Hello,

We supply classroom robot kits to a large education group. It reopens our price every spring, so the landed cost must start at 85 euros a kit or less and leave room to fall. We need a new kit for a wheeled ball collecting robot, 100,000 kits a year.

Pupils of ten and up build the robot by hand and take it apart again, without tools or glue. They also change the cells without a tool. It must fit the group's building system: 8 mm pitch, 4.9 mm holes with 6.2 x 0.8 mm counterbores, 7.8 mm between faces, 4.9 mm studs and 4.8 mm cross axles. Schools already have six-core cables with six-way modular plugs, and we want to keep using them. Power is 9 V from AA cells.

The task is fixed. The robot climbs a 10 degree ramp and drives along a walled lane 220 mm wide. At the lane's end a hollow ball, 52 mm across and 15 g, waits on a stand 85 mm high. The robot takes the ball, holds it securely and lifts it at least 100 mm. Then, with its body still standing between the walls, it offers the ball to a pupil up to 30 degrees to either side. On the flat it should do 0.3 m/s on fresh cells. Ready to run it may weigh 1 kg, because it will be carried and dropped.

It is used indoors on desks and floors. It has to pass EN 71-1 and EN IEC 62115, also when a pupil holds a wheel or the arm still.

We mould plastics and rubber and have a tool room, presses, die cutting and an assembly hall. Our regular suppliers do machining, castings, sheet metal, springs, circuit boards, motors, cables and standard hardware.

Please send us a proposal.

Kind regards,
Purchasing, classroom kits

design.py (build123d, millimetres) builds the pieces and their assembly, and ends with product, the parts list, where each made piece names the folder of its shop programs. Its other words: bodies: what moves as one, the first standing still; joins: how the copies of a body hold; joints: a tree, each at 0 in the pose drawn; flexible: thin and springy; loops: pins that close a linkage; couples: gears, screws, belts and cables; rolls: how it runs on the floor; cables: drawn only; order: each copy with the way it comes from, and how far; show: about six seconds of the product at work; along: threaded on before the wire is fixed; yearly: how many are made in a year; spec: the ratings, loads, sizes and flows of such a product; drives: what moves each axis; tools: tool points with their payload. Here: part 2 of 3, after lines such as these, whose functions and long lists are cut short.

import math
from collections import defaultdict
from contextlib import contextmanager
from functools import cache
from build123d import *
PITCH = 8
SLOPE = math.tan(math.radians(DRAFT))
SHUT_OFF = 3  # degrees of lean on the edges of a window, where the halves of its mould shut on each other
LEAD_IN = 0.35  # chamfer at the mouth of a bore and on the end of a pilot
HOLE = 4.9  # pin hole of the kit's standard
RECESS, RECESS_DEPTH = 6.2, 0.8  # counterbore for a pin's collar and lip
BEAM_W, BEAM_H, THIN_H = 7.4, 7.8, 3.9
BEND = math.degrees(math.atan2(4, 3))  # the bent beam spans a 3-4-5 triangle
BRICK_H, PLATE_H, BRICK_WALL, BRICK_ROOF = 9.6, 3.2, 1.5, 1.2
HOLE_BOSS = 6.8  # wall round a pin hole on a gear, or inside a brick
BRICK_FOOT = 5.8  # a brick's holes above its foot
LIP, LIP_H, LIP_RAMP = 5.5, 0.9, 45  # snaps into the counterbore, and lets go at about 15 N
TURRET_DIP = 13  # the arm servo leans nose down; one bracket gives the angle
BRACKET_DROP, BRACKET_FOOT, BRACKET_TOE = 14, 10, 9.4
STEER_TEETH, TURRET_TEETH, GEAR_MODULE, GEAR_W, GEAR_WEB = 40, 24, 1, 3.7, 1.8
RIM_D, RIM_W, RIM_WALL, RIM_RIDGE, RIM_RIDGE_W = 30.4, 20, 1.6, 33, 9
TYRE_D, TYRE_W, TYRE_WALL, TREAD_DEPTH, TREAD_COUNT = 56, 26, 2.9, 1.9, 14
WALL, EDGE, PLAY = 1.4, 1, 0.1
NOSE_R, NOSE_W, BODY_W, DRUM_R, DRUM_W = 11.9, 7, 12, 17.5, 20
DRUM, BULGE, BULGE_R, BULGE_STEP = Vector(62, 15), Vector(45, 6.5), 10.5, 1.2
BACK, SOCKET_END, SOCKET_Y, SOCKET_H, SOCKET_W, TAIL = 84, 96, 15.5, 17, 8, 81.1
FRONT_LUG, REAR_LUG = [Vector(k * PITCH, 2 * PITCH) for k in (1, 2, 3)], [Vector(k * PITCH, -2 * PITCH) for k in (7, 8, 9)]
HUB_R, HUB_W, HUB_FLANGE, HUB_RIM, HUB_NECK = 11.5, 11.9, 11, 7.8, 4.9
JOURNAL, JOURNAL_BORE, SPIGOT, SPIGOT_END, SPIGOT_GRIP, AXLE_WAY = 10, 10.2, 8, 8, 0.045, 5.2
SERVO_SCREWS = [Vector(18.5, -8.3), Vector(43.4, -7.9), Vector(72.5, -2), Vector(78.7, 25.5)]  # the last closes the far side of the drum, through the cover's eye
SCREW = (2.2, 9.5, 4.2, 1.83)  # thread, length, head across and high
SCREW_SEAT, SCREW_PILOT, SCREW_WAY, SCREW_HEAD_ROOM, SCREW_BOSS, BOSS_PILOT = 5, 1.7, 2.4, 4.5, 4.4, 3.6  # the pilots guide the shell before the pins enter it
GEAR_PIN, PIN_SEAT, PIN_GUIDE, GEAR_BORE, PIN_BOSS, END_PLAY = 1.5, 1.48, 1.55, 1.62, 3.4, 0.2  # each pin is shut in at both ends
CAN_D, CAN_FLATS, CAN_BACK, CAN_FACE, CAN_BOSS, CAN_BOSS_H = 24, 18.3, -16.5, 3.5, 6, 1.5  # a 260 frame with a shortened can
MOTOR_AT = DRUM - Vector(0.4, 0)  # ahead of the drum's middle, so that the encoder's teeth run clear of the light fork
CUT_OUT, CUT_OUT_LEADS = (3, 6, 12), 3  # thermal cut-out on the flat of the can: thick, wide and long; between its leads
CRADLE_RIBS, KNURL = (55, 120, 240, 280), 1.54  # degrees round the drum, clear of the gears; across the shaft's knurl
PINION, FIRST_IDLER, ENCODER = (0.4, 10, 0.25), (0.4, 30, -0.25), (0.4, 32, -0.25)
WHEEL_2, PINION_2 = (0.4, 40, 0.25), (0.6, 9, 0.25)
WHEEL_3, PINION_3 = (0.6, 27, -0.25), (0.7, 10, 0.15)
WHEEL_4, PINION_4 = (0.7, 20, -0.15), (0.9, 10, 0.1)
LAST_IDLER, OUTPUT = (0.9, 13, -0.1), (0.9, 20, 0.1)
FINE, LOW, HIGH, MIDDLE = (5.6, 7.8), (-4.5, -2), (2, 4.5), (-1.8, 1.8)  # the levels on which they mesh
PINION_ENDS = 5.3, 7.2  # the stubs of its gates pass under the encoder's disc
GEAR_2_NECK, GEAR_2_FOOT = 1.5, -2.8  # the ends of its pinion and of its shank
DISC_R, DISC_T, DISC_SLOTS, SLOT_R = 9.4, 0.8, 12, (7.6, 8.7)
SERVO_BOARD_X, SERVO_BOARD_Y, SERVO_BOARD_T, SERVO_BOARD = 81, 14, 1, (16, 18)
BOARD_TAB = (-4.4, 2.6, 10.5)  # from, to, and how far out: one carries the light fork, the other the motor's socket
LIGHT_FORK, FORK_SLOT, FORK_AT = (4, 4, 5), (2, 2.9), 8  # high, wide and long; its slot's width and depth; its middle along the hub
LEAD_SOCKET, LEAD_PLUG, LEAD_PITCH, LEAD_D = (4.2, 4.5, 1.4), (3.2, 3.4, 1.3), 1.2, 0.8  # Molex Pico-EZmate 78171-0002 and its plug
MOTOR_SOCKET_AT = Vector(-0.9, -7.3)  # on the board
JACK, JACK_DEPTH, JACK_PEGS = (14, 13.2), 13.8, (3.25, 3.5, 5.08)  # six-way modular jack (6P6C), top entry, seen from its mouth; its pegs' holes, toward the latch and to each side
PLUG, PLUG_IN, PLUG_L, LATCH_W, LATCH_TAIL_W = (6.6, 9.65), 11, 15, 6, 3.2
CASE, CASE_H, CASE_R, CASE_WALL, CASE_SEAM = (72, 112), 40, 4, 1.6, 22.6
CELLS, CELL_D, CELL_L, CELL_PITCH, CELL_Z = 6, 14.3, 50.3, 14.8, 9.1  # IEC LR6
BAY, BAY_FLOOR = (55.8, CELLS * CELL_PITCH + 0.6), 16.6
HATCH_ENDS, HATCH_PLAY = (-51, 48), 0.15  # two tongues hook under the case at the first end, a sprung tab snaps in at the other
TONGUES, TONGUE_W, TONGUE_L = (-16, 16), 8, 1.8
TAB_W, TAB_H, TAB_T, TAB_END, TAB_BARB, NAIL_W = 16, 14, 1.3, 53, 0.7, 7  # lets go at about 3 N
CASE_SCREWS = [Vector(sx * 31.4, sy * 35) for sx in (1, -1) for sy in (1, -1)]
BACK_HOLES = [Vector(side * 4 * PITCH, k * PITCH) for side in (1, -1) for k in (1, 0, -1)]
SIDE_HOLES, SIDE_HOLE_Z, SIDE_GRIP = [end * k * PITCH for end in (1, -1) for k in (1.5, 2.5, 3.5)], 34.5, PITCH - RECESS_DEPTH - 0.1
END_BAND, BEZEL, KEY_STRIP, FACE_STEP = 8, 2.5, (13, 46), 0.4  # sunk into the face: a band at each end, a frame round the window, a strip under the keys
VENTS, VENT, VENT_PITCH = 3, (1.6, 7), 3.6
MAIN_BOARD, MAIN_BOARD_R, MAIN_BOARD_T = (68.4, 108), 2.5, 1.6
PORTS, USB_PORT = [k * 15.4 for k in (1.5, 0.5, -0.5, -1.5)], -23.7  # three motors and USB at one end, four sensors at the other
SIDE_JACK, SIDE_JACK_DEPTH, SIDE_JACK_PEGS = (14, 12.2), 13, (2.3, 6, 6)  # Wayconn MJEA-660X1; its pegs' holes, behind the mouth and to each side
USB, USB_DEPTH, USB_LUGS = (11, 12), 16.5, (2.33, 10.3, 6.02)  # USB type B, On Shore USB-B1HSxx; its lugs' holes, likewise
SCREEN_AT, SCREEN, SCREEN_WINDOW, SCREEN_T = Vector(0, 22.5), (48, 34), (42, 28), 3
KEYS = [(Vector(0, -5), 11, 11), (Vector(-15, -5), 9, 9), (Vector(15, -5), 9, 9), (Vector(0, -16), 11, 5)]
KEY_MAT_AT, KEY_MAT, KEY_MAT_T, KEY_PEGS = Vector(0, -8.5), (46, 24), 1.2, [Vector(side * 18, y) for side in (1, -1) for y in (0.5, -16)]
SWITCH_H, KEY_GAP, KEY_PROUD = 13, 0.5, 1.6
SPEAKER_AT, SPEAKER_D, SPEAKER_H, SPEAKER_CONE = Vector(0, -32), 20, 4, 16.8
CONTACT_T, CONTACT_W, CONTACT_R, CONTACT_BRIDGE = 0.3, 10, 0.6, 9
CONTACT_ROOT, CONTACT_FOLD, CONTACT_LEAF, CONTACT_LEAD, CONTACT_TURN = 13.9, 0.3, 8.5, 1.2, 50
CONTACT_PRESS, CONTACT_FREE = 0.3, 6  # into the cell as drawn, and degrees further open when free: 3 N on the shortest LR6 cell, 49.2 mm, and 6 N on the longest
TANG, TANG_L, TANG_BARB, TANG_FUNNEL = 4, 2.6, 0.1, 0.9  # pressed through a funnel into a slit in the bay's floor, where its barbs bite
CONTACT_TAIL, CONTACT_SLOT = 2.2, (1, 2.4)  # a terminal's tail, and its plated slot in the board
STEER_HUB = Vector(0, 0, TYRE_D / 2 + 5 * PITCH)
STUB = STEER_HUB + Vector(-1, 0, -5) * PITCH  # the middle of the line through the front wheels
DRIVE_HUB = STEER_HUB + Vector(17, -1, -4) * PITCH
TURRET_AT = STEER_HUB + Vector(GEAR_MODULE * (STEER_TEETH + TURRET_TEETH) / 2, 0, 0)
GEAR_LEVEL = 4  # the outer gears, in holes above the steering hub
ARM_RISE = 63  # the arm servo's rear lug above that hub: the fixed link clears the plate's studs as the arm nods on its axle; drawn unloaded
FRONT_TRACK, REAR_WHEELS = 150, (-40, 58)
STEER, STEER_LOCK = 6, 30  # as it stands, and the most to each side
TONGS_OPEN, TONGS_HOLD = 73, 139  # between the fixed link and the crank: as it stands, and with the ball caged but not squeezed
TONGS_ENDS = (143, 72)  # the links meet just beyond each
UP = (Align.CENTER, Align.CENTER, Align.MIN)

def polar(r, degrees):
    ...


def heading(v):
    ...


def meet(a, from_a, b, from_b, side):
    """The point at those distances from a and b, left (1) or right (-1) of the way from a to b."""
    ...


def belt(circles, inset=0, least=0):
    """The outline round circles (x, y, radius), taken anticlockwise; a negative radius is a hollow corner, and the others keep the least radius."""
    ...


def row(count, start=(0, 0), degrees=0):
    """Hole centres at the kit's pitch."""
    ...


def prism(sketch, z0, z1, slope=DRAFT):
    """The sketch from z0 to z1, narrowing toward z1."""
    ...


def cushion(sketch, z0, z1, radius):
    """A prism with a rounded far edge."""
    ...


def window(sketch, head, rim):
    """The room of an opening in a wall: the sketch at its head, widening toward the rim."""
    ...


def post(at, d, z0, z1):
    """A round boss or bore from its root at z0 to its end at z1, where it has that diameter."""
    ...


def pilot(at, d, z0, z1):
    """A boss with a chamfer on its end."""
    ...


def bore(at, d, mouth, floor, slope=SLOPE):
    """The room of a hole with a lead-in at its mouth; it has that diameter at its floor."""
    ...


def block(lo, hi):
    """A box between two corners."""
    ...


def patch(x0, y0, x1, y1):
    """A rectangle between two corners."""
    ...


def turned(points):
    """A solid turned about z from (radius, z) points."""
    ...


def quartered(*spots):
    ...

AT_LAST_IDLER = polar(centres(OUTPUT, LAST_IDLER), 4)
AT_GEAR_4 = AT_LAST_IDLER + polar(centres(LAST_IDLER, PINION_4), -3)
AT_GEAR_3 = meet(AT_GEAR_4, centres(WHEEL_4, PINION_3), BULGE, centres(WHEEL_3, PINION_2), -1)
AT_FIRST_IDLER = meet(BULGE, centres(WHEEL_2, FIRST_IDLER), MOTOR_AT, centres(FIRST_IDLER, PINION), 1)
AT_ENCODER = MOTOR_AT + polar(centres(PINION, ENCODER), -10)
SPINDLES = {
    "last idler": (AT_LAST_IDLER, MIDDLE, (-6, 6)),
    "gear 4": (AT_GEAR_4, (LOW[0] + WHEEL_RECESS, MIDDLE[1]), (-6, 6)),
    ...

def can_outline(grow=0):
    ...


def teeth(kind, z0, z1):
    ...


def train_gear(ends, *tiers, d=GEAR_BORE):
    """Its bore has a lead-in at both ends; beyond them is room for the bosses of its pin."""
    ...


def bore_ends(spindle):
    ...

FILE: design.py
def make_gear_4():
    return train_gear(bore_ends("gear 4"), teeth(WHEEL_4, *LOW), teeth(PINION_4, LOW[1], MIDDLE[1]))


def make_gear_3():
    return train_gear(bore_ends("gear 3"), teeth(WHEEL_3, *HIGH), teeth(PINION_3, LOW[0], HIGH[0]))


def make_gear_2():
    return train_gear(bore_ends("gear 2"), teeth(WHEEL_2, *FINE), teeth(PINION_2, GEAR_2_NECK, FINE[0]), post((0, 0), PIN_BOSS + 0.2, GEAR_2_NECK, GEAR_2_FOOT))


def thrust_hub():
    """Keeps a gear on its pin: it runs on the motor's face."""
    return post((0, 0), PIN_BOSS + 0.2, FINE[0], CAN_FACE + END_PLAY)


def make_first_idler():
    return train_gear(bore_ends("first idler"), teeth(FIRST_IDLER, *FINE), thrust_hub())


def make_encoder_wheel():
    with BuildPart() as slotted:
        with BuildSketch(Plane.XY.offset(FINE[1])):
            Circle(DISC_R)
            with PolarLocations(sum(SLOT_R) / 2, DISC_SLOTS, 180 / DISC_SLOTS):
                Rectangle(SLOT_R[1] - SLOT_R[0], math.pi * sum(SLOT_R) / 2 / DISC_SLOTS, mode=Mode.SUBTRACT)
        extrude(amount=DISC_T)
    return train_gear(bore_ends("encoder"), teeth(ENCODER, *FINE), thrust_hub(), slotted.part)


def make_motor_pinion():
    """Pressed on by a flat anvil, which stops on the end of the shaft."""
    with BuildPart() as p:
        add(teeth(PINION, *PINION_ENDS))
        add(bore((0, 0), GEAR_PIN - 0.05, *PINION_ENDS, 0), mode=Mode.SUBTRACT)
    return p.part


MOTOR_TAGS = [MOTOR_AT + Vector(6.5, side * 2, CAN_BACK - 1.2) for side in (-1, 1)]
CUT_OUT_AT = MOTOR_AT + Vector(CAN_FLATS / 2, 0, CAN_FACE - CUT_OUT[2])  # level with the can's face, and clear of the cradle's ribs
CUT_OUT_ENDS = [CUT_OUT_AT + Vector(CUT_OUT[0] / 2, side * CUT_OUT_LEADS / 2, 0) for side in (1, -1)]  # where the leads enter it


def make_cut_out():
    """In the servo's frame; both leads leave it toward the motor's tags."""
    thick, wide, long = CUT_OUT
    return block(CUT_OUT_AT - Vector(0, wide / 2, 0), CUT_OUT_AT + Vector(thick, wide / 2, long))


def make_motor_can():
    with BuildPart() as p:
        extrude(Pos(0, 0, CAN_BACK) * can_outline(), CAN_FACE - CAN_BACK)
        with Locations(MOTOR_AT + Vector(0, 0, CAN_BACK - CAN_BOSS_H)):
            Cylinder(CAN_BOSS / 2, CAN_FACE - CAN_BACK + 2 * CAN_BOSS_H, align=UP)
        with Locations(MOTOR_TAGS):
            Box(0.4, 1.6, 2.6, align=UP)
        with Locations(MOTOR_AT + Vector(0, 0, CAN_BACK)):
            Cylinder(GEAR_PIN / 2 + 0.02, DRUM_W * 2, align=UP, mode=Mode.SUBTRACT)
            with Locations((0, 0, 3)):
                Cylinder(7, 14, align=UP, mode=Mode.SUBTRACT)
    return p.part


def make_motor_rotor():
    r, (foot, top) = GEAR_PIN / 2, PINION_ENDS
    with BuildPart() as p:
        add(turned([(0, CAN_BACK + 0.1), (r, CAN_BACK + 0.1), (r, CAN_BACK + 3.1), (6.7, CAN_BACK + 3.1), (6.7, CAN_BACK + 16.9), (r, CAN_BACK + 16.9), (r, top), (0, top)]))
        with BuildSketch(Plane.XY.offset(foot + 0.1)):
            for turn in (0, 30, 60):
                RegularPolygon(KNURL / 2, 4, rotation=turn)
        extrude(amount=top - foot - 0.2)
    return p.part


def jack_pegs():
    """Where the upright jack's pegs stand on the servo's board."""
    _, ahead, aside = JACK_PEGS
    return [Vector(SOCKET_Y - SERVO_BOARD_Y + ahead, side * aside) for side in (1, -1)]


def servo_board_outline():
    start, end, reach = BOARD_TAB
    with BuildSketch() as s:
        Rectangle(*SERVO_BOARD)
        add(patch(start, -reach, end, reach))
        fillet(s.vertices(), 0.5)
    return s.sketch


def make_servo_board():
    with BuildPart() as p:
        with BuildSketch():
            add(servo_board_outline())
            with Locations(jack_pegs()):
                Circle(JACK_PEGS[0] / 2, mode=Mode.SUBTRACT)
        extrude(amount=SERVO_BOARD_T)
    return p.part


def make_light_fork():
    """Two-channel slotted photo-interrupter for surface mounting, in the servo's frame."""
    with BuildPart() as p:
        with Locations((SERVO_BOARD_X - LIGHT_FORK[0], AT_ENCODER.Y, FORK_AT)):
            Box(*LIGHT_FORK, align=(Align.MIN, Align.CENTER, Align.CENTER))
            Box(2 * FORK_SLOT[1], LIGHT_FORK[1], FORK_SLOT[0], mode=Mode.SUBTRACT)
    return p.part


def lead_plug_outline(grow=0):
    """Narrower toward its nose, so that it goes in one way only."""
    w, l = LEAD_PLUG[0] / 2 + grow, LEAD_PLUG[1] / 2 + grow
    return Face(Wire.make_polygon([(-w, -l), (w, -l), (w, l - 0.6), (w - 0.6, l), (0.6 - w, l), (-w, l - 0.6)]))


def make_lead_socket():
    """It stands on z = 0 and is open above; the leads leave toward -y."""
    floor = LEAD_SOCKET[2] + 0.15 - LEAD_PLUG[2]
    with BuildPart() as p:
        Box(*LEAD_SOCKET, align=UP)
        extrude(Pos(0, 0, floor) * lead_plug_outline(-0.01), LEAD_SOCKET[2], mode=Mode.SUBTRACT)
        add(block((-LEAD_PITCH, -LEAD_SOCKET[1], floor + 0.15), (LEAD_PITCH, 0, LEAD_SOCKET[2])), mode=Mode.SUBTRACT)
    return p.part


def make_lead_plug():
    """In its socket's frame."""
    with BuildPart() as p:
        extrude(Pos(0, 0, LEAD_SOCKET[2] + 0.15) * lead_plug_outline(), -LEAD_PLUG[2])
    return p.part


def jack_body(size, depth):
    """Its mouth on z = 0, facing up, the latch toward +x."""
    side = PLUG[0] / 2 + PLAY
    with BuildPart() as p:
        with Locations((0, 0, -depth)):
            Box(*size, depth, align=UP)
        add(block((-side, -PLUG[1] / 2 - PLAY, -PLUG_IN), (side, PLUG[1] / 2 + PLAY, 0)), mode=Mode.SUBTRACT)
        add(block((0, -LATCH_W / 2 - PLAY, -PLUG_IN), (side + 2.4, LATCH_W / 2 + PLAY, -1.5)), mode=Mode.SUBTRACT)
        add(block((0, -LATCH_W / 2 - PLAY, -PLUG_IN), (side + 1.4, LATCH_W / 2 + PLAY, 0)), mode=Mode.SUBTRACT)
        add(block((0, -LATCH_TAIL_W / 2 - PLAY, -PLUG_IN), (side + 2.8, LATCH_TAIL_W / 2 + PLAY, 0)), mode=Mode.SUBTRACT)
    return p.part


def make_upright_jack():
    d, ahead, aside = JACK_PEGS
    with BuildPart() as p:
        add(jack_body(JACK, JACK_DEPTH))
        for side in (1, -1):
            add(pilot((ahead, side * aside), d - 2 * PLAY, -JACK_DEPTH, -JACK_DEPTH - 2.8))
    return p.part


def anchors(high, d, back, aside):
    """The two pegs or lugs of a socket that lies on its -x side."""
    return [Plane((-high / 2, side * aside, -back), z_dir=(-1, 0, 0)) * pilot((0, 0), d - 2 * PLAY, -2, MAIN_BOARD_T + 1.2) for side in (1, -1)]


def make_jack():
    with BuildPart() as p:
        add(jack_body(SIDE_JACK, SIDE_JACK_DEPTH))
        add(anchors(SIDE_JACK[0], *SIDE_JACK_PEGS))
    return p.part


def make_plug():
    """In the jack's frame; the shoulders of its latch catch under the jack's lip."""
    nose, side, lip = -PLUG_IN, PLUG[0] / 2, -1.55
    arm = lambda z: side + 0.6 + 1.4 * (z - nose) / (lip - nose)
    with BuildPart() as p:
        with Locations((0, 0, nose)):
            Box(*PLUG, PLUG_L, align=UP)
        for width, end in ((LATCH_W, lip), (LATCH_TAIL_W, nose + PLUG_L)):
            with BuildSketch(Plane.XZ):
                Polygon((side, nose), (arm(nose), nose), (arm(end), end), (arm(end) - 0.7, end), (side, nose + 1), align=None)
            extrude(amount=width / 2, both=True)
    return p.part


def make_gear_pin(length):
    r = GEAR_PIN / 2
    return turned([(0, 0), (r - 0.15, 0), (r, 0.15), (r, length - 0.15), (r - 0.15, length), (0, length)])


def make_screw():
    """Thread-forming, with a pan head and a cross recess."""
    d, length, head, height = SCREW
    with BuildPart() as p:
        add(turned([(0, -length), (0.2, -length), (d / 2, 0.8 * d - length), (d / 2, 0), (head / 2, 0), (head / 2, 0.58 * height), (head / 3, height), (0, height)]))
        with Locations((0, 0, 0.4 * height)):
            for turn in (0, 90):
                Box(0.5 * head, 0.12 * head, height, align=UP, rotation=(0, 0, turn), mode=Mode.SUBTRACT)
    return p.part


def case_outline(inset=0):
    with BuildSketch() as s:
        RectangleRounded(CASE[0] - 2 * inset, CASE[1] - 2 * inset, CASE_R - inset)
    return s.sketch


def panel(size, grow=0, at=Vector(), radius=0.6):
    with BuildSketch() as s:
        with Locations(at):
            RectangleRounded(size[0] + 2 * grow, size[1] + 2 * grow, radius + max(grow, 0))
    return s.sketch


CELL_ROWS = [(k - (CELLS - 1) / 2) * CELL_PITCH for k in range(CELLS)]
CONTACT_X = BAY[0] / 2 - SLOPE * BAY_FLOOR - CONTACT_T
CONTACT_SPOTS = [Vector(side * (CONTACT_X + CONTACT_T / 2), y) for y in CELL_ROWS for side in (1, -1)]
TERMINALS = [CONTACT_SPOTS[1], CONTACT_SPOTS[-1]]  # minus of the first cell, plus of the last
LINKS = [(a + b) / 2 for k, (a, b) in enumerate(zip(CONTACT_SPOTS, CONTACT_SPOTS[2:])) if k % 4 in (0, 3)]  # they put the cells in series
BOARD_Z, CEILING = CASE_SEAM - MAIN_BOARD_T, CASE_H - CASE_WALL
CASE_SCREW_SEAT = BOARD_Z - 3
# Each socket of the main board: its place across the case, its end, its face, its anchors
PORT_SOCKETS = [(x, end, SIDE_JACK, SIDE_JACK_PEGS) for end, places in ((1, PORTS[:3]), (-1, PORTS)) for x in places] + [(USB_PORT, 1, USB, USB_LUGS)]


def hatch_outline(grow=0, wider=0):
    return panel((BAY[0] - 0.1 + wider, HATCH_ENDS[1] - HATCH_ENDS[0]), grow, Vector(0, sum(HATCH_ENDS) / 2))


def on_wall(at):
    """The place of a contact: x down the bay's wall, z toward the cell."""
    return Plane((math.copysign(CONTACT_X + CONTACT_T, at.X), at.Y, BAY_FLOOR), x_dir=(0, 0, -1), z_dir=(-at.X, 0, 0)).location


def tang_slit():
    """The room for a tang, in its contact's frame."""
    with BuildPart() as p:
        with BuildSketch(Plane.XZ):
            Polygon((0, 0), (0, CONTACT_T + TANG_FUNNEL), (-TANG_FUNNEL, CONTACT_T), (-CASE_WALL, CONTACT_T), (-CASE_WALL, 0), align=None)
        extrude(amount=TANG / 2, both=True)
    return p.part


def make_lower_case():
    """The cell bay between two rows of pin holes; bosses carry the board."""
    cove, ledge = CASE_WALL / 2, 2 * CASE_WALL
    above, seats = ledge + cove + 0.2, CELL_ROWS[-1] + CONTACT_W / 2 + 0.5
    with BuildPart() as catch:
        add(prism(case_outline(CASE_WALL), CASE_SEAM, CASE_WALL))
        add(block((-TAB_W / 2 - 0.3, TAB_END, 0), (TAB_W / 2 + 0.3, CASE[1], above)), mode=Mode.INTERSECT)
    with BuildPart() as bay:
        add(cushion(panel(BAY, CASE_WALL), 1, BAY_FLOOR + CASE_WALL, CASE_WALL))
        add(prism(hatch_outline(CASE_WALL + 0.5, 1), 1, ledge))
        fillet(bay.faces().filter_by(Plane.XY).sort_by(Axis.Z)[1].inner_wires().edges(), cove)
    with BuildPart() as p:
        add(cushion(case_outline(), CASE_SEAM, 0, 1))
        add(cushion(case_outline(CASE_WALL), CASE_SEAM, CASE_WALL, cove), mode=Mode.SUBTRACT)
        add(catch.part, mode=Mode.SUBTRACT)
        add(bay.part)
        for at in CASE_SCREWS:
            add(post(at, SCREW_HEAD_ROOM + 2.2, 1, BOARD_Z))
        for side in (1, -1):
            add(prism(patch(side * (BAY[0] / 2 + 1), 1.5 * PITCH, side * (CASE[0] / 2 - 1), -1.5 * PITCH), 1, PITCH - 0.1))
        for at, _, _ in KEYS[1:3]:
            add(block((at.X - 0.6, -20, BAY_FLOOR + 1), (at.X + 0.6, 10, BOARD_Z)))
        add(cushion(panel(BAY, radius=1.5 * cove), 0, BAY_FLOOR, cove), mode=Mode.SUBTRACT)
        add(prism(patch(-BAY[0] / 2, -seats, BAY[0] / 2, seats), 0, BAY_FLOOR), mode=Mode.SUBTRACT)  # the contacts' shoulders need a square corner
        add(prism(hatch_outline(HATCH_PLAY), 0, CASE_WALL), mode=Mode.SUBTRACT)
        for x in TONGUES:
            add(block((x - TONGUE_W / 2 - 0.3, HATCH_ENDS[0] - TONGUE_L - 0.5, CASE_WALL), (x + TONGUE_W / 2 + 0.3, HATCH_ENDS[0] + 2.6, above)), mode=Mode.SUBTRACT)
        add(block((-TAB_W / 2 - 0.3, HATCH_ENDS[1] - TAB_T - 0.3, 0), (TAB_W / 2 + 0.3, TAB_END + HATCH_PLAY, above)), mode=Mode.SUBTRACT)
        add(block((-NAIL_W / 2, TAB_END, 0), (NAIL_W / 2, TAB_END + 1.1, CASE_WALL)), mode=Mode.SUBTRACT)
        with Locations((0, 0, BAY_FLOOR - 3)), GridLocations(0, CELL_PITCH, 1, CELLS - 1):
            Box(CELL_L - 10, 1.2, 3, align=UP)
        with Locations([on_wall(at) for at in CONTACT_SPOTS]):
            add(tang_slit(), mode=Mode.SUBTRACT)
        for at in CASE_SCREWS:
            add(post(at, SCREW_HEAD_ROOM, 0, CASE_SCREW_SEAT), mode=Mode.SUBTRACT)
        with Locations(CASE_SCREWS):
            Cylinder(SCREW_WAY / 2, BOARD_Z, align=UP, mode=Mode.SUBTRACT)
        for at in BACK_HOLES:
            add(post(at, RECESS - 0.2, 0, RECESS_DEPTH + 0.1), mode=Mode.SUBTRACT)
            add(post(at, HOLE, 0, PITCH), mode=Mode.SUBTRACT)
            add(post(at, LIP + 0.1, CASE_SEAM, PITCH - RECESS_DEPTH - 0.1), mode=Mode.SUBTRACT)
    return p.part


def tab_outline(inset=0):
    """The hatch's folded tab seen from the side, as y and z; its legs lean together."""
    root, r = HATCH_ENDS[1] - TAB_T, (TAB_END - HATCH_ENDS[1] + TAB_T) / 2 - 0.4
    with BuildSketch() as s:
        with BuildLine():
            crown = Vector((root + TAB_END) / 2, TAB_H - r)
            near, far = crown - Vector(r - inset, 0), crown + Vector(r - inset, 0)
            Polyline(near, (root + inset, 0), (TAB_END - inset, 0), far)
            ThreePointArc(far, crown + Vector(0, r - inset), near)
        make_face()
    return s.sketch


def tab_taper():
    """What the tab is trimmed to: it narrows toward its fold."""
    return prism(patch(-TAB_W / 2, 0, TAB_W / 2, CASE[1]), 0, TAB_H, SHUT_OFF)


def make_hatch():
    """Two tongues at one end; at the other a folded tab with two barbs, which a finger nail presses back."""
    catch = CASE_WALL + 0.05
    with BuildSketch(Plane.YZ) as tongue:
        root, tip, top = HATCH_ENDS[0] + 2.2, HATCH_ENDS[0] - TONGUE_L, catch + TAB_T
        Polygon((root, CASE_WALL), (root, top), (tip, top), (tip, catch + LEAD_IN), (tip + 1, catch), (HATCH_ENDS[0], catch), (HATCH_ENDS[0], CASE_WALL), align=None)
    with BuildSketch(Plane.YZ) as barb:
        Polygon((TAB_END - 0.5, catch), (TAB_END + TAB_BARB, catch), (TAB_END + TAB_BARB, catch + 0.5), (TAB_END - 0.5, catch + 3), align=None)
    with BuildPart() as tab:
        extrude(Plane.YZ * (tab_outline() - tab_outline(TAB_T)), TAB_W / 2, both=True)
        extrude(barb.sketch, TAB_W / 2, both=True)
        add(block((-NAIL_W / 2, TAB_END, 0), (NAIL_W / 2, CASE[1], TAB_H)), mode=Mode.SUBTRACT)
        add(tab_taper(), mode=Mode.INTERSECT)
    with BuildPart() as p:
        extrude(hatch_outline(), CASE_WALL)
        for x in TONGUES:
            extrude(Pos(x, 0) * tongue.sketch, TONGUE_W / 2, both=True)
        add(tab.part)
    return p.part


def key_outlines(grow=0):
    """Enter, two arrows, and escape."""
    faces = []
    for at, width, height in KEYS:
        side, w, h = math.copysign(1, at.X), width / 2 - 1, height / 2 - 1
        corners = [(side * w, 0), (-side * w, side * h), (-side * w, -side * h)] if at.X else [(w, -h), (w, h), (-w, h), (-w, -h)]
        faces.append(belt([(at.X + x, at.Y + y, 1) for x, y in corners], -grow))
    return Sketch(faces)


def side_wall(side):
    """A plane on a side of the case that looks inward: x along the case, y up or down."""
    return Plane((side * CASE[0] / 2, 0, SIDE_HOLE_Z), x_dir=(0, 1, 0), z_dir=(-side, 0, 0))


def side_hole(side, y):
    """The room of a pin hole in a side; the pin's lip snaps behind its boss."""
    step, r = RECESS_DEPTH + 0.1, HOLE / 2
    return side_wall(side) * Pos(y, 0) * turned([(0, 0), (RECESS / 2, 0), (RECESS / 2 - 0.05, step), (r + SLOPE * SIDE_GRIP, step), (r, SIDE_GRIP), (0, SIDE_GRIP)])


def port_notches():
    """The room for each socket in the end walls."""
    return [window(patch(x - wide / 2 - PLAY, end * (CASE[1] / 2 - 2.2), x + wide / 2 + PLAY, end * CASE[1] / 2), CASE_SEAM + high + PLAY, CASE_SEAM) for x, end, (high, wide), _ in PORT_SOCKETS]


def make_upper_case():
    """The face with its window, key holes and sound slots; pin holes in both sides; notches at both ends take the sockets."""
    with BuildSketch() as sunk:
        add(panel(SCREEN_WINDOW, BEZEL, SCREEN_AT))
        add(panel(KEY_STRIP, 0, SCREEN_AT - Vector(0, SCREEN_WINDOW[1] / 2 + BEZEL + 2 + KEY_STRIP[1] / 2)))
        with GridLocations(0, CASE[1], 1, 2):
            Rectangle(CASE[0], 2 * END_BAND)
    with BuildPart() as boss:
        with BuildSketch(Plane.YZ), Locations((0, SIDE_HOLE_Z)):
            Circle(HOLE_BOSS / 2)
            Rectangle(HOLE_BOSS, CASE_H, align=(Align.CENTER, Align.MIN))
        extrude(amount=CASE[0] / 2)
        add(prism(patch(CASE[0] / 2 - SIDE_GRIP, -HOLE_BOSS / 2, CASE[0] / 2 - 1, HOLE_BOSS / 2), CEILING + 0.2, CASE_SEAM), mode=Mode.INTERSECT)
    with BuildPart() as p:
        add(cushion(case_outline(), CASE_SEAM, CASE_H, 2))
        add(cushion(case_outline(CASE_WALL), CASE_SEAM, CEILING, 0.6), mode=Mode.SUBTRACT)
        extrude(Pos(0, 0, CASE_H - FACE_STEP) * sunk.sketch, FACE_STEP, mode=Mode.SUBTRACT)
        for side in (1, -1):
            for y in SIDE_HOLES:
                add(Location((0, y), 90 - 90 * side) * boss.part)
                add(side_hole(side, y), mode=Mode.SUBTRACT)
        with Locations(side_wall(1)), Locations((0, VENT[1] / 2)), GridLocations(VENT_PITCH, 0, VENTS, 1):
            Box(*VENT, CASE_WALL + 0.5, align=UP, mode=Mode.SUBTRACT)
        for at in CASE_SCREWS:
            add(post(at, SCREW_BOSS, CEILING, CASE_SEAM))
            add(prism(patch(at.X, at.Y - 0.7, math.copysign(CASE[0] / 2 - 1, at.X), at.Y + 0.7), CEILING + 0.3, CASE_SEAM + 1))
            add(post(at, SCREW_PILOT - 0.08, CASE_SEAM, CASE_SEAM + 6), mode=Mode.SUBTRACT)
        extrude(Pos(0, 0, CEILING - 2) * (panel(SCREEN, 1.3, SCREEN_AT) - panel(SCREEN, PLAY, SCREEN_AT, 0.1)), 2)
        with Locations(SPEAKER_AT + Vector(0, 0, CEILING - 1)):
            Cylinder(SPEAKER_D / 2, 1, align=UP)
            Cylinder(SPEAKER_CONE / 2, 1, align=UP, mode=Mode.SUBTRACT)
            with GridLocations(0, 3, 1, 5):
                Box(11, 1.5, 3, align=UP, mode=Mode.SUBTRACT)
        with Locations([at + Vector(0, 0, CEILING - 2.5) for at in KEY_PEGS]):
            Cylinder(1.25, 2.5, align=UP)
        extrude(Pos(0, 0, CEILING) * (panel(SCREEN_WINDOW, 0, SCREEN_AT) + key_outlines(0.25)), CASE_WALL, dir=(0, 0, 1), mode=Mode.SUBTRACT)
        add(port_notches(), mode=Mode.SUBTRACT)
    return p.part


def make_keypad():
    """A rubber mat with four keys; a plunger under each ends just above its switch."""
    foot = CEILING - KEY_MAT_T
    with BuildPart() as p:
        extrude(Pos(0, 0, foot) * panel(KEY_MAT, 0, KEY_MAT_AT), KEY_MAT_T)
        add(prism(key_outlines(), CEILING, CASE_H + KEY_PROUD, 2))
        for at, _, _ in KEYS:
            add(post(at, 3.5, foot, CASE_SEAM + SWITCH_H + KEY_GAP))
        with Locations([at + Vector(0, 0, foot) for at in KEY_PEGS]):
            Cylinder(1.2, KEY_MAT_T, align=UP, mode=Mode.SUBTRACT)
    return p.part


def make_main_board():
    with BuildPart() as p:
        with BuildSketch():
            RectangleRounded(*MAIN_BOARD, MAIN_BOARD_R)
            with Locations(CASE_SCREWS):
                Circle(SCREW_WAY / 2, mode=Mode.SUBTRACT)
            with Locations(TERMINALS):
                SlotOverall(CONTACT_SLOT[1], CONTACT_SLOT[0], 90, mode=Mode.SUBTRACT)
            for x, end, _, (d, back, aside) in PORT_SOCKETS:
                with Locations((x, end * (CASE[1] / 2 - back))), GridLocations(2 * aside, 0, 2, 1):
                    Circle(d / 2, mode=Mode.SUBTRACT)
        extrude(amount=MAIN_BOARD_T)
    return p.part


CONTACT_LEAN = math.degrees(math.asin((CONTACT_X - CELL_L / 2 + CONTACT_PRESS - CONTACT_FOLD - 2 * CONTACT_R - CONTACT_T) / CONTACT_LEAF))
CONTACT_BENDS = (90, 90 - CONTACT_LEAN, CONTACT_TURN)
CONTACT_TAIL_L = CASE_SEAM + 1.4 - BAY_FLOOR


def tang_edge(tail):
    """One edge of a contact's tang from its shoulder, as depth and half width: a barb, and a blunt point or a pointed solder tail."""
    w = TANG / 2
    edge = [(0, w), (TANG_FUNNEL, w), (TANG_FUNNEL, w + TANG_BARB), (TANG_L - 0.6, w)]
    return edge + ([(TANG_L + 0.6, CONTACT_TAIL / 2), (CONTACT_TAIL_L - 1.2, CONTACT_TAIL / 2), (CONTACT_TAIL_L, 0.4)] if tail else [(TANG_L, w - 0.6)])


def contact(leaves, tail):
    """Hairpin springs side by side: their shoulder at the origin, a tang under each toward -x, one leg along x on the wall, the other folded back over it."""
    t, r = CONTACT_T, CONTACT_R + CONTACT_T / 2
    with BuildLine() as middle:
        run = Line((0, t / 2), (CONTACT_ROOT, t / 2))
        for angle, length in zip(CONTACT_BENDS, (CONTACT_FOLD, CONTACT_LEAF, CONTACT_LEAD)):
            run = JernArc(run @ 1, run % 1, r, angle)
            run = Line(run @ 1, run @ 1 + (run % 1) * length)
    with BuildPart() as leaf:
        with BuildSketch(Plane.YZ) as section:
            Rectangle(CONTACT_W, t, align=(Align.CENTER, Align.MIN))
        sweep(section.sketch, Rot(90, 0, 0) * middle.wire())
        with BuildSketch():
            Polygon(*((-x, y) for x, y in tang_edge(tail)), *((-x, -y) for x, y in reversed(tang_edge(tail))), align=None)
        extrude(amount=t)
    with BuildPart() as p:
        with GridLocations(0, CELL_PITCH, 1, leaves):
            add(leaf.part)
        if leaves > 1:
            Box(CONTACT_BRIDGE, CELL_PITCH, t, align=(Align.MIN, Align.CENTER, Align.MIN))
    return p.part


def make_cell_link():
    return contact(2, False)


def make_cell_terminal():
    return contact(1, True)


def make_cell():
    r = CELL_D / 2
    return turned([(0, 0), (r - 0.4, 0), (r, 0.5), (r, CELL_L - 1.7), (r - 0.4, CELL_L - 1.2), (2.55, CELL_L - 1.2), (2.55, CELL_L), (0, CELL_L)])


def make_display():
    return block((-SCREEN[0] / 2, -SCREEN[1] / 2, -SCREEN_T), (SCREEN[0] / 2, SCREEN[1] / 2, 0))


def make_speaker():
    r, cone = SPEAKER_D / 2, SPEAKER_CONE / 2
    return turned([(0, -SPEAKER_H), (5, -SPEAKER_H), (5, -2.5), (7.7, -2.5), (cone, -1), (r, -1), (r, 0), (cone, 0), (3.6, -1.2), (0, -0.4)])


def make_usb_socket():
    """Its mouth on z = 0, facing up."""
    with BuildPart() as p:
        with Locations((0, 0, -USB_DEPTH)):
            Box(*USB, USB_DEPTH, align=UP)
        with Locations((0, 0, -9)):
            Box(7.8, 8.5, 9, align=UP, mode=Mode.SUBTRACT)
            Box(3.2, 5.6, 8.5, align=UP)
        add(anchors(USB[0], *USB_LUGS))
    return p.part


# ---- How the pieces go together
X, Y, Z = Vector(1, 0, 0), Vector(0, 1, 0), Vector(0, 0, 1)
PLACES, BODIES, JOINS, STEPS = defaultdict(list), defaultdict(list, chassis=[]), [], [[]]
JOINTS, LOOPS, COUPLES, DRIVES, CABLES = [], [], [], [], []
HOLES, SHANKS = [], []

# The pin holes and the cross holes of each kit piece
SOCKETS = {
    **{f"Beam {n}": (row(n), []) for n in (3, 5, 7, 9, 11, 13, 15)},
    **{f"Brick {n}": (row(n - 1), []) for n in (4, 6, 8, 16)},
    **{name: ([], [Vector()]) for name in ("Bush", "Half bush", "Turret gear", "Knob wheel")},
    "Light beam 3": (row(3), []),
    "Angle beam 3x5": (row(5) + row(3, degrees=90)[1:], []),
    "Angle beam 2x4": (row(3) + [Y * PITCH], [X * 3 * PITCH]),
    "Bent beam": (row(6)[1:], [Vector()]),
    "Quarter beam": ([], row(4)[::3]),
    "Cross block": ([X * PITCH], [Vector()]),
    "Rail block": ([Vector()], [X * PITCH, -X * PITCH]),
    "Turret bracket": (row(3, degrees=TURRET_DIP), [Vector(0, BRACKET_FOOT / 2 - BRACKET_DROP, PITCH)]),
    "Four-pin connector": ([X * PITCH, -X * PITCH], []),
    "Bush pin": ([], [-Z * PITCH / 2]),
    "Steering gear": ([], [Vector(), X * PITCH]),
    "Rim": ([], [Z * (BEAM_H - RIM_W) / 2]),
    "Hub disc": ([at + Z * PITCH for at in quartered((PITCH, 0))], [Z * (SPIGOT_END + HUB_W) / 2]),
    "Gear shell": (FRONT_LUG + REAR_LUG, []),
    "Lower case": ([at + Z * PITCH / 2 for at in BACK_HOLES], []),
}
# What snaps or is pressed into them: (join, x, from, to), along z in modules
PLUGS = {
    "Pin": [("snap", 0, -1, 1)],
    "Pivot pin": [("snap", 0, -1, 1)],
    "Long pin": [("snap", 0, -1, 0), ("ridge", 0, 0, 1), ("snap", 0, 1, 2)],
    "Bush pin": [("ridge", 0, 0, 1), ("snap", 0, 1, 2)],
    **{name: [("snap", 0, -1, 0), ("press", 0, 0, 1)] for name in ("Axle pin", "Tan axle pin")},
    "Four-pin connector": [("snap", x, z, z + 1) for x in (-1, 1) for z in (-1.5, 0.5)],
    "Double pin": [("snap", x, z, z + 1) for x in (-0.5, 0.5) for z in (-1.5, 0.5)],
    **{f"Axle {n}": [("press", 0, 0, n)] for n in (3, 4, 6, 8, 12)},
    "Turret axle": [("press", 0, 0, 6)],
}


def seat(at, z=Z, x=None):
    """A place by its point and the ways of its z and x."""
    return Plane(Vector(at), x_dir=x if x is not None else X if abs(z.X) < 0.5 else Y, z_dir=z).location


def point(frame, at=Vector()):
    return (frame * Pos(at)).position


def way(frame, direction):
    return (point(frame, direction) - frame.position).normalized()


def numbers(v):
    return [round(c, 4) + 0.0 for c in v]


class Bench:
    """Puts pieces on one body, in one frame, and notes each step of the order."""

    def __init__(self, frame, body):
        self.frame, self.body = frame, body

    def step(self, names, source, travel):
        if source is None:
            STEPS[-1].append({"put": names})
        elif isinstance(source, list):
            STEPS[-1].append({"put": names, "path": [numbers(way(self.frame, move) * move.length) for move in source]})
        else:
            STEPS[-1].append({"put": names, "from": numbers(way(self.frame, source)), "travel": travel})

    def copy(self, piece, place):
        place = self.frame * place
        PLACES[piece].append(place)
        name = f"{piece}-{len(PLACES[piece])}"
        BODIES[self.body].append(name)
        for kind, spots in zip(("snap", "press"), SOCKETS.get(piece, ())):
            HOLES.extend((name, kind, point(place, at)) for at in spots)
        SHANKS.extend((name, kind, *(point(place, Vector(x, 0, z) * PITCH) for z in ends)) for kind, x, *ends in PLUGS.get(piece, ()))
        return name

    def put(self, piece, place, source=None, travel=30, **joins):
        """One copy, or a list of them; press=other (or snap, solder, glue) joins it to that copy."""
        names = [self.copy(piece, at) for at in (place if isinstance(place, list) else [place])]
        self.step(names, source, travel)
        JOINS.extend([name, other, kind] for name in names for kind, other in joins.items())
        return names if isinstance(place, list) else names[0]

    def pins(self, piece, collars, source, long=None):
        """Pins pushed in from one side; their long or cross ends point back that way, unless long says otherwise."""
        return self.put(piece, [seat(at, long if long is not None else source) for at in collars], source, 20)

    def flat(self, piece, at, along, across, source=None, travel=30, **joins):
        """A beam or brick by its first hole and the ways of its length and of its short leg or studs."""
        return self.put(piece, seat(at, along.cross(across), along), source, travel, **joins)

    def axle(self, piece, start, along, source=None):
        """An axle from its first end; it is pushed in from its other end, unless source says otherwise."""
        return self.put(piece, seat(start, along), along if source is None else source, PLUGS[piece][0][-1] * PITCH + 10)

    def swing(self, at, axis, angle):
        """The piece that was put last is swung into its place about that axis."""
        STEPS[-1][-1]["turn"] = {"at": numbers(point(self.frame, at)), "axis": numbers(way(self.frame, axis)), "angle": angle}

    @contextmanager
    def group(self, name, source=None, travel=60):
        """Built aside, then put on as one."""
        STEPS.append([])
        yield
        steps = STEPS.pop()
        STEPS[-1].append({"group": name, "steps": steps})
        self.step([f"@{name}"], source, travel)

    def hinge(self, name, body, at, axis, **more):
        """A body that turns on this one."""
        JOINTS.append({"name": name, "type": "hinge", "on": self.body, "moves": body, "at": numbers(point(self.frame, at)), "axis": numbers(way(self.frame, axis)), **more})
        return Bench(self.frame, body)


def mesh(turn, driver, at, driven, to):
    """The turn of a gear that meshes with one at a known turn."""
    line = heading(to - at)
    return line + 180 + 180 / driven[1] - (turn - line) * driver[1] / driven[1]


def cable(d, finish, stations):
    CABLES.append({"d": d, "finish": finish, "through": [[body, numbers(at), numbers(along.normalized())] for body, at, along in stations]})


# Each mesh from the hub back to the motor: spindle, piece, its place, its teeth, the spindle that it follows, the teeth there
TRAIN = [
    ("last idler", "Last idler", AT_LAST_IDLER, LAST_IDLER, "hub", OUTPUT),
    ("gear 4", "Fourth gear", AT_GEAR_4, PINION_4, "last idler", LAST_IDLER),
    ("gear 3", "Third gear", AT_GEAR_3, PINION_3, "gear 4", WHEEL_4),
    ("gear 2", "Second gear", BULGE, PINION_2, "gear 3", WHEEL_3),
    ("first idler", "First idler", AT_FIRST_IDLER, FIRST_IDLER, "gear 2", WHEEL_2),
    ("motor", "Motor pinion", MOTOR_AT, PINION, "first idler", FIRST_IDLER),
    ("encoder", "Encoder wheel", AT_ENCODER, ENCODER, "motor", PINION),
]
SERVO_JACK = seat((SERVO_BOARD_X + SERVO_BOARD_T + JACK_DEPTH, SOCKET_Y, 0), X, Y)
MOTOR_SOCKET = seat((SERVO_BOARD_X, SERVO_BOARD_Y + MOTOR_SOCKET_AT.X, MOTOR_SOCKET_AT.Y), -X, Z)
LEAD_ENDS = [Vector(side * LEAD_PITCH / 2, -LEAD_PLUG[1] / 2, LEAD_SOCKET[2] + 0.15 - LEAD_PLUG[2] / 2) for side in (-1, 1)]  # where the leads leave their plug


def servo(name, frame, body, hub_body, turn, **limits):
    """One servo, built in its gear shell; gives the name of its jack."""
    case = Bench(frame, body)
    benches = {"hub": case.hinge(name, hub_body, Vector(), Z, **limits)}
    joints, spots, turns, gears, kinds = {"hub": name}, {"hub": Vector()}, {"hub": turn}, {}, {"hub": "Output gear"}
    for key, piece, at, driven, lead, driver in TRAIN:
        joints[key], spots[key], kinds[key] = f"{name} {key}", at, piece
        benches[key] = case.hinge(joints[key], joints[key], at, Z)
        turns[key] = mesh(turns[lead], driver, spots[lead], driven, at)

    def gear(key, source=-Z, **joins):
        gears[key] = benches[key].put(kinds[key], Location(spots[key], turns[key]), source, **joins)

    def spindle(key):
        at, _, (low, high) = SPINDLES[key]
        case.put(f"Gear pin {round(high - low)}", Pos(at + Z * low), -Z, press=shell)

    shell = case.put("Gear shell", Pos())
    with case.group(f"{name} cover", -Z):
        case.put("Servo cover", Pos())
        with case.group(f"{name} board", -X):
            board = case.put("Servo board", seat((SERVO_BOARD_X, SERVO_BOARD_Y, 0), X, Y))
            jack = case.put("Upright jack", SERVO_JACK, X, solder=board)
            case.put("Light fork", Pos(), -X, solder=board)
            socket = case.put("Lead socket", MOTOR_SOCKET, -X, solder=board)
    gear("encoder", [-X * 2.4, -Z * 30])
    for key in SPINDLES:
        spindle(key)
    for key in ("first idler", "gear 2", "gear 3", "hub", "last idler", "gear 4"):
        gear(key)
    with case.group(f"{name} motor", -Z):
        can, rotor = case.copy("Motor can", Pos()), benches["motor"].copy("Motor rotor", Pos(MOTOR_AT))
        case.step([can, rotor], None, 0)
        gear("motor", Z, press=rotor)
        case.put("Thermal cut-out", Pos(), X, glue=can)
    case.put("Lead plug", MOTOR_SOCKET, -X, 4, press=socket)
    with case.group(f"{name} motor shell", -Z):
        half = case.put("Motor shell", Pos())
        case.put("Motor pad", Pos(MOTOR_AT - Z * (DRUM_W - WALL)), Z, glue=half)
    case.put("Screw", [seat(at - Z * SCREW_SEAT, -Z) for at in SERVO_SCREWS], -Z)
    for side in (Z, -Z):
        benches["hub"].put("Hub disc", seat(Vector(), side, polar(1, turn)), side, press=gears["hub"])
    for key, _, _, driven, lead, driver in TRAIN:
        COUPLES.append({"follows": joints[key], "drive": joints[lead], "ratio": -driver[1] / driven[1], "between": [gears[key], gears[lead]]})
    DRIVES.append({"joint": name, "by": [can, rotor], "rated": 0.17, "peak": 0.5, "speed": 700})
    for tag, end, colour in zip(MOTOR_TAGS, LEAD_ENDS, ("red", "black")):
        pole = point(MOTOR_SOCKET, end)
        first, last = (tag + Vector(0.2, 0, 0.2), X), [(pole - Vector(3, 3, 0), X), (pole, Y)]
        routes = [[first, (Vector(74.5, tag.Y - 1, -12.5), Z), *last]]
        if colour == "black":  # by way of the thermal cut-out
            into, out = CUT_OUT_ENDS
            routes = [[first, (into + Vector(0.75, 0, -6), Z), (into, Z)], [(out, -Z), (out + Vector(2, 0, -2.5), X), *last]]
        for route in routes:
            cable(LEAD_D, f"{colour} plastic", [(body, point(frame, at), way(frame, along)) for at, along in route])
    return jack


def controller(frame):
    """Gives the jacks of the three motor ports."""
    case = Bench(frame, "chassis")
    port = lambda x, end, high: seat((x, end * CASE[1] / 2, CASE_SEAM + high / 2), Y * end, Z)
    back = case.put("Lower case", Pos())
    case.put("Cell link", [on_wall(at) for at in LINKS], -Z, press=back)
    terminals = case.put("Cell terminal", [on_wall(at) for at in TERMINALS], -Z, press=back)
    with case.group("main board", Z):
        board = case.put("Main board", Pos(0, 0, BOARD_Z))
        outputs = case.put("Jack", [port(x, 1, SIDE_JACK[0]) for x in PORTS[:3]], Z, solder=board)
        case.put("Jack", [port(x, -1, SIDE_JACK[0]) for x in PORTS], Z, solder=board)
        case.put("USB socket", port(USB_PORT, 1, USB[0]), Z, solder=board)
        socket = case.put("Lead socket", SPEAKER_SOCKET, Z, solder=board)
    JOINS.extend([terminal, board, "solder"] for terminal in terminals)
    case.put("Lead plug", SPEAKER_SOCKET, Z, press=socket)
    with case.group("face", Z):
        top = case.put("Upper case", Pos())
        case.put("Display", Pos(SCREEN_AT + Z * CEILING), -Z, glue=top)
        case.put("Loudspeaker", Pos(SPEAKER_AT + Z * (CEILING - 1)), -Z, glue=top)
        case.put("Keypad", Pos(), -Z, press=top)
    case.put("Screw", [seat(at + Z * CASE_SCREW_SEAT, -Z) for at in CASE_SCREWS], -Z)
    case.put("Cell", [seat((-(-1) ** k * CELL_L / 2, y, CELL_Z), X * (-1) ** k) for k, y in enumerate(CELL_ROWS)], -Z)
    case.put("Hatch", Pos(), [Y * (TONGUE_L + 0.2) - Z * 0.4, -Z * 30], snap=back)
    case.swing(Vector(0, HATCH_ENDS[0], CASE_WALL / 2), -X, 10)
    for d, route in WIRES:
        cable(d, "black plastic", [("chassis", point(frame, at), way(frame, along)) for at, along in route])
    return outputs


def service_loop(start, end, out, last_way=-Z):
    """A lead from the face to the main board, with slack enough to lay the face aside."""
    level, back = (CASE_SEAM + CEILING) / 2, Y * math.copysign(1, (end - start).Y)
    first, last = (Vector(at.X, at.Y, level) for at in (start, end - (last_way + Z) * 5))
    turn = (first + last) / 2 + out * 22
    return [(start, -Z), (first + out * 6, out), (first + out * 16, out), (turn, back), (last + out * 16, -out), (last + out * 6, -out), (end, last_way)]


DISPLAY_HEADER, SPEAKER_SOCKET = SCREEN_AT + Y * 0.5, Location(SPEAKER_AT + Y * 4 + Z * CASE_SEAM, 180)
WIRES = [(1, service_loop(DISPLAY_HEADER + Y * 12 + Z * (CEILING - SCREEN_T), DISPLAY_HEADER + Z * CASE_SEAM, X))]
WIRES += [(LEAD_D, service_loop(SPEAKER_AT + Vector(-2 * end.X, -6, CEILING - 3.5), point(SPEAKER_SOCKET, end), X * -math.copysign(1, end.X), -Y)) for end in LEAD_ENDS]


def wheel(bench, name, centre, outward, turn=0):
    place = seat(centre, outward) * Rot(0, 0, turn)
    with bench.group(f"{name} wheel", outward):
        rim = bench.put("Rim", place)
        return bench.put("Tyre", place, outward, press=rim)


def grid(datum):
    """Places counted in holes from a datum."""
    return lambda x, y, z: datum + Vector(x, y, z) * PITCH


by_steering, by_drive = grid(STEER_HUB), grid(DRIVE_HUB)

# The rear axle sits a hole higher than the front stubs, so the chassis stands nose up, and leans a little as it steers
TILT = math.degrees(math.atan2(DRIVE_HUB.Z - STUB.Z, DRIVE_HUB.X - STUB.X))
LEAN = -math.degrees(FRONT_TRACK * math.sin(math.radians(STEER)) * math.sin(math.radians(TILT)) / (FRONT_TRACK + REAR_WHEELS[1] - REAR_WHEELS[0]))
STANCE = Rot(LEAN, TILT, 0)
CHASSIS = Pos(0, 0, TYRE_D / 2 - point(STANCE * Rot(0, 0, STEER), STUB - Y * FRONT_TRACK / 2).Z) * STANCE
chassis = Bench(CHASSIS, "chassis")

# Steering servo
with chassis.group("steering servo"):
    steer_jack = servo("steering", CHASSIS * seat(STEER_HUB, -Z), "chassis", "front axle", -STEER, range=[STEER - STEER_LOCK, STEER + STEER_LOCK])
chassis.pins("Long pin", [by_steering(x, 2, 0.5) for x in (7, 9)], Z)

# Drive servo with its uprights, and the far tie to the steering servo
with chassis.group("rear frame", Z, 90):
    with chassis.group("drive servo"):
        drive_jack = servo("drive", CHASSIS * seat(DRIVE_HUB, Y, Z), "chassis", "rear axle", 0)
    chassis.pins("Long pin", [by_drive(-2, 0.5, 7)], Y, long=-Y)
    chassis.pins("Pin", [by_drive(-2, 0.5, 8)], Y)
    chassis.pins("Pin", [by_drive(-2, -0.5, 9)], -Y)
    chassis.flat("Beam 3", by_drive(-2, -1, 7), Z, X, -Y)
    chassis.pins("Long pin", [by_drive(-2, -1.5, 8)], -Y)
    chassis.flat("Light beam 3", by_drive(-2, -2, 7), Z, X, -Y)
    chassis.pins("Pin", [by_drive(-2, -2.5, 9)], -Y)
    chassis.flat("Angle beam 3x5", by_drive(-2, -3, 5), Z, -X, -Y)
    chassis.pins("Pin", [by_drive(x, -3.5, 5) for x in (-4, -2)], -Y)
    chassis.flat("Angle beam 3x5", by_drive(-2, 1, 4), Z, -X, Y)
    chassis.pins("Pin", [by_drive(-2, 1.5, 5), by_drive(-4, 1.5, 4)], Y)
    chassis.flat("Angle beam 2x4", by_drive(-2, 2, 4), -X, Z, Y)
    chassis.pins("Pin", [by_drive(-3, 2.5, 4)], Y)
    chassis.pins("Axle pin", [by_drive(-5, 2.5, 4)], Y, long=-Y)
    chassis.put("Four-pin connector", seat(by_drive(-4, 3, 4)), Y)
    chassis.flat("Beam 9", by_steering(6, 2, 1), X, Y, Z)

# The turret's bearing: two thin beams on two angles
chassis.pins("Pin", [by_steering(6, 2, 1.5)], Z)
chassis.flat("Angle beam 2x4", by_steering(7, 2, 2), X, -Y, Z)
chassis.flat("Angle beam 2x4", by_steering(6, 1, 2), -X, Y, Z)
chassis.pins("Axle pin", [by_steering(x, 1, 2.5) for x in (4, 7)], Z)
for z in (2.75, 3.25):
    chassis.flat("Quarter beam", by_steering(4, 1, z), X, -Y, Z)

# Near rail
chassis.pins("Pin", [by_steering(2, -2, 0.5)], Z)
chassis.put("Rail block", seat(by_steering(2, -2, 1), Y), Z)
for x in (1, 3):
    chassis.axle("Axle 3", by_steering(x, -1.5, 1), -Y)
chassis.pins("Bush pin", [by_steering(x, -4.5, 1) for x in (1, 3)], -Y)
rail = chassis.flat("Brick 16", by_steering(1, -5, 1), X, Z, -Y)
for piece, x in (("Brick 4", 4), ("Brick 6", 8)):
    chassis.flat(piece, by_steering(x, -5, 1) + Z * BRICK_H, X, Z, Z, press=rail)

# Front axle: two beams under the hub, and a stub in two cross blocks at each end
front = Bench(CHASSIS * Rot(0, 0, STEER), "front axle")
by_stub, WHEELS = grid(STUB), []
front.pins("Pin", [by_steering(0, y, -1.5) for y in (-1, 1)], -Z)
with front.group("front beam", -Z):
    front.flat("Beam 11", by_steering(0, -5, -2), Y, X)
    front.pins("Pin", [by_steering(0, y, -2.5) for y in (-5, -2, 2, 5)], -Z)
    front.flat("Beam 15", by_steering(0, -7, -3), Y, X, -Z)
    for side, name in ((-1, "left front"), (1, "right front")):
        front.put("Four-pin connector", seat(by_stub(1, side * 5, 1), Z, Y), -Z)
        front.pins("Axle pin", [by_stub(0.5, side * y, 1) for y in (4, 6)], -X)
        front.put("Cross block", [seat(by_stub(0, side * y, 1), X, -Z) for y in (4, 6)], -X)
        stub = front.hinge(name, f"{name} wheel", by_stub(0, side * 5, 0), Y)
        stub.axle("Axle 6", by_stub(0, side * 3, 0) - Y * side, Y * side)
        stub.put("Bush", seat(by_stub(0, side * 3, 0), Y), -Y * side, PITCH + 1)
        stub.put("Bush", seat(by_stub(0, side * 7, 0), Y), Y * side)
        WHEELS.append([name, wheel(stub, name, STUB + Y * side * FRONT_TRACK / 2, Y * side, 90)])

# Steering gear, turret gear, and the plate that keeps their centres
TURRET_TOOTH = 360 / TURRET_TEETH
TURRET_TURN = mesh(STEER, (GEAR_MODULE, STEER_TEETH), STEER_HUB, (GEAR_MODULE, TURRET_TEETH), TURRET_AT) % TURRET_TOOTH - 2 * TURRET_TOOTH
front.axle("Axle 8", by_steering(0, 0, -3), Z)  # the kingpin: through both hub discs and into the beams
for z in (2, 3):
    front.put("Cross block", seat(by_steering(0, 0, z), Z, -X), Z)
steering_gear = front.put("Steering gear", seat(by_steering(0, 0, GEAR_LEVEL)), Z)
front.axle("Axle 4", by_steering(1, 0, 0.5), Z)
chassis.hinge("turret", "turret", TURRET_AT, Z)
turret, up_turret = Bench(CHASSIS * Location(TURRET_AT, TURRET_TURN), "turret"), grid(Vector())
turret.put("Half bush", seat(up_turret(0, 0, 2.25)), -Y)
turret.axle("Turret axle", up_turret(0, 0, 1), Z)
turret_gear = turret.put("Turret gear", seat(up_turret(0, 0, GEAR_LEVEL)), Z)
chassis.put("Gear plate", seat(by_steering(2, 0, GEAR_LEVEL + 0.5)), Z)
turret.put("Knob wheel", seat(Z * (ARM_RISE - BRACKET_DROP - PITCH / 2)), Z)
COUPLES.append({"follows": "turret", "drive": "steering", "ratio": STEER_TEETH / TURRET_TEETH, "between": [turret_gear, steering_gear]})

# The tongs, in the frame of the arm servo: two parallelograms and a closing four-bar
ARM_SERVO = turret.frame * seat(Z * ARM_RISE, -Y) * Rot(0, 0, TURRET_DIP) * Pos(-REAR_LUG[0])
BRACE_END = REAR_LUG[0] + X * 4 * PITCH
BRACE_FOOT = meet(Vector(), 2 * PITCH, BRACE_END, 10 * PITCH, -1)
FIXED = -BRACE_FOOT / 2  # one hole along the fixed link
CRANK = FIXED.rotate(Axis.Z, -TONGS_OPEN)  # one hole along the crank
ROCKER_PIVOT, CRANK_PIN, CROSSING_1 = FIXED * 3, CRANK * -2, FIXED * 3 - CRANK * 2
ROCKER_PIN, LONG_PIVOT, CROSSING_2 = FIXED * 3 - CRANK * 4, FIXED * 6 - CRANK * 2, FIXED * 6 - CRANK * 4
FORK_PIVOT, JAW_PIVOT = FIXED * 8 - CRANK * 4, FIXED * 6 - CRANK * 8
CROSSING_3 = meet(FORK_PIVOT, 3 * PITCH, JAW_PIVOT, 3 * PITCH, -1)
FORK, JAW = (CROSSING_3 - FORK_PIVOT) / 3, (CROSSING_3 - JAW_PIVOT) / 3  # one hole along the fork and along the jaw


def layer(k):
    """So many beams' widths along the arm servo's hub, toward the near side."""
    return Z * PITCH * k


def left(along):
    return Z.cross(along).normalized()


def on_fork(hole, k):
    return FORK_PIVOT + FORK * hole + layer(k)


def on_jaw(hole, k):
    return JAW_PIVOT + JAW * hole + layer(k)


with turret.group("arm", Z):
    arm, crank = Bench(ARM_SERVO, "turret"), Bench(ARM_SERVO, "crank")
    with arm.group("arm servo"):
        arm_jack = servo("arm", ARM_SERVO, "turret", "crank", heading(CRANK), range=[TONGS_OPEN - end for end in TONGS_ENDS])
    rocker = arm.hinge("rocker", "rocker", ROCKER_PIVOT + layer(2), Z)
    inner = crank.hinge("inner link", "inner link", CRANK_PIN + layer(1), Z)
    outer = rocker.hinge("outer link", "outer link", ROCKER_PIN + layer(1), Z)
    long = inner.hinge("long link", "long link", LONG_PIVOT + layer(2), Z)
    fork = outer.hinge("fork", "fork", FORK_PIVOT, Z)
    jaw = long.hinge("jaw", "jaw", JAW_PIVOT + layer(1), Z)
    for first, second, crossing in ((inner, rocker, CROSSING_1 + layer(1.5)), (outer, long, CROSSING_2 + layer(1.5)), (fork, jaw, CROSSING_3 + layer(0.5))):
        LOOPS.append({"between": [first.body, second.body], "at": numbers(point(ARM_SERVO, crossing)), "axis": numbers(way(ARM_SERVO, Z))})

    # Bracket on the far side of the lug; spacer, angle and double pin for the brace on the near side
    arm.pins("Long pin", [hole + layer(-0.5) for hole in REAR_LUG[::2]], -Z, long=Z)
    arm.put("Turret bracket", Location(REAR_LUG[0] + layer(-1), -TURRET_DIP), -Z)
    arm.pins("Long pin", [REAR_LUG[1] + layer(0.5)], Z)
    arm.flat("Beam 5", REAR_LUG[0] + layer(1), X, Y, Z)
    arm.pins("Pin", [BRACE_END - X * PITCH + layer(1.5)], Z)
    arm.flat("Angle beam 3x5", BRACE_END + layer(2), -X, Y, Z)
    arm.put("Double pin", seat(BRACE_END + Y * PITCH / 2 + layer(3), Z, Y), Z)

    # The far face of the hub carries a stub crank
    crank.pins("Long pin", [CRANK * hole + layer(-1.5) for hole in (-1, 1)], -Z)
    for k in (-2, -3):
        crank.flat("Beam 5", CRANK_PIN + layer(k), CRANK, left(CRANK), -Z)
    crank.put("Four-pin connector", seat(CRANK + layer(-4), Z, CRANK), -Z)

    crank.pins("Pin", [CRANK * hole + layer(1.5) for hole in (-1, 1)], Z)
    with crank.group("tongs", Z):
        crank.flat("Brick 6", CRANK_PIN + layer(2), CRANK, left(CRANK))
        crank.pins("Pivot pin", [CRANK_PIN + layer(1.5)], -Z)
        inner.flat("Beam 7", CRANK_PIN + layer(1), FIXED, left(FIXED), -Z)
        inner.pins("Pivot pin", [CROSSING_1 + layer(1.5), LONG_PIVOT + layer(1.5)], Z)
        rocker.flat("Brick 8", ROCKER_PIN + layer(2), CRANK, left(CRANK), Z)
        rocker.pins("Pivot pin", [ROCKER_PIN + layer(1.5)], -Z)
        outer.flat("Brick 8", ROCKER_PIN - FIXED + layer(1), FIXED, left(FIXED), -Z)
        outer.pins("Pivot pin", [CROSSING_2 + layer(1.5)], Z)
        long.flat("Beam 9", LONG_PIVOT + CRANK + layer(2), -CRANK, left(CRANK), Z)
        outer.pins("Pivot pin", [FORK_PIVOT + layer(0.5)], -Z)
        long.pins("Pivot pin", [JAW_PIVOT + layer(1.5)], -Z)

    # The fixed link sits on the hub's axis, and the brace keeps it from turning
    arm.pins("Long pin", [layer(2.5)], Z)
    arm.pins("Pivot pin", [ROCKER_PIVOT + layer(2.5)], Z)
    arm.flat("Beam 7", -ROCKER_PIVOT + layer(3), FIXED, left(FIXED), Z)
    arm.pins("Pin", [BRACE_FOOT + layer(3.5)], Z)
    arm.flat("Beam 13", BRACE_FOOT + layer(4), BRACE_END - BRACE_FOOT, Y, Z)

    with fork.group("gripper", -Z, 90):
        down = left(FORK)
        stem = fork.flat("Brick 8", on_fork(0, 0), FORK, down)
        deck = fork.put("Fork plate", seat(on_fork(6, 1.5) - down * (BRICK_FOOT + PLATE_H), down, Z), -down, press=stem)
        for side, k in ((Z, 4), (-Z, -1)):
            fork.flat("Brick 4", on_fork(5, k), FORK, down, down, press=deck)
            fork.put("Tan axle pin", seat(on_fork(5, k) + side * PITCH / 2, side, FORK), side)
            fork.pins("Pin", [on_fork(hole, k) + side * PITCH / 2 for hole in (6, 7)], side)
            prong = fork.flat("Bent beam", on_fork(5, k) + side * PITCH, FORK, -down, side)
        fork.pins("Pivot pin", [CROSSING_3 + layer(0.5)], Z)
        jaw.flat("Brick 8", on_jaw(0, 1), JAW, left(JAW), Z)
        jaw.pins("Pin", [on_jaw(2, 1.5)], Z)
        jaw.pins("Long pin", [on_jaw(4, 1.5)], Z)
        jaw.flat("Angle beam 3x5", on_jaw(6, 2), -JAW, -left(JAW), Z)
        jaw.pins("Pin", [on_jaw(3, 2.5)], Z)
        jaw.flat("Beam 5", on_jaw(3, 3), JAW, left(JAW), Z)
        jaw.pins("Long pin", [on_jaw(hole, 0.5) for hole in (5, 6)], -Z)
        jaw.flat("Beam 3", on_jaw(5, 0), JAW, left(JAW), -Z)
        jaw.flat("Beam 7", on_jaw(5, -1), JAW, left(JAW), -Z)
        jaw.put("Tan axle pin", seat(on_jaw(5, 3.5), Z, JAW), Z)
        for side, k, holes in ((Z, 4, (6,)), (-Z, -2, (7, 9))):
            jaw.pins("Pin", [on_jaw(hole, k) - side * PITCH / 2 for hole in holes], side)
            jaw.flat("Bent beam", on_jaw(5, k), JAW, left(JAW), side)
TIP = FORK.normalized().rotate(Axis.Z, -BEND)
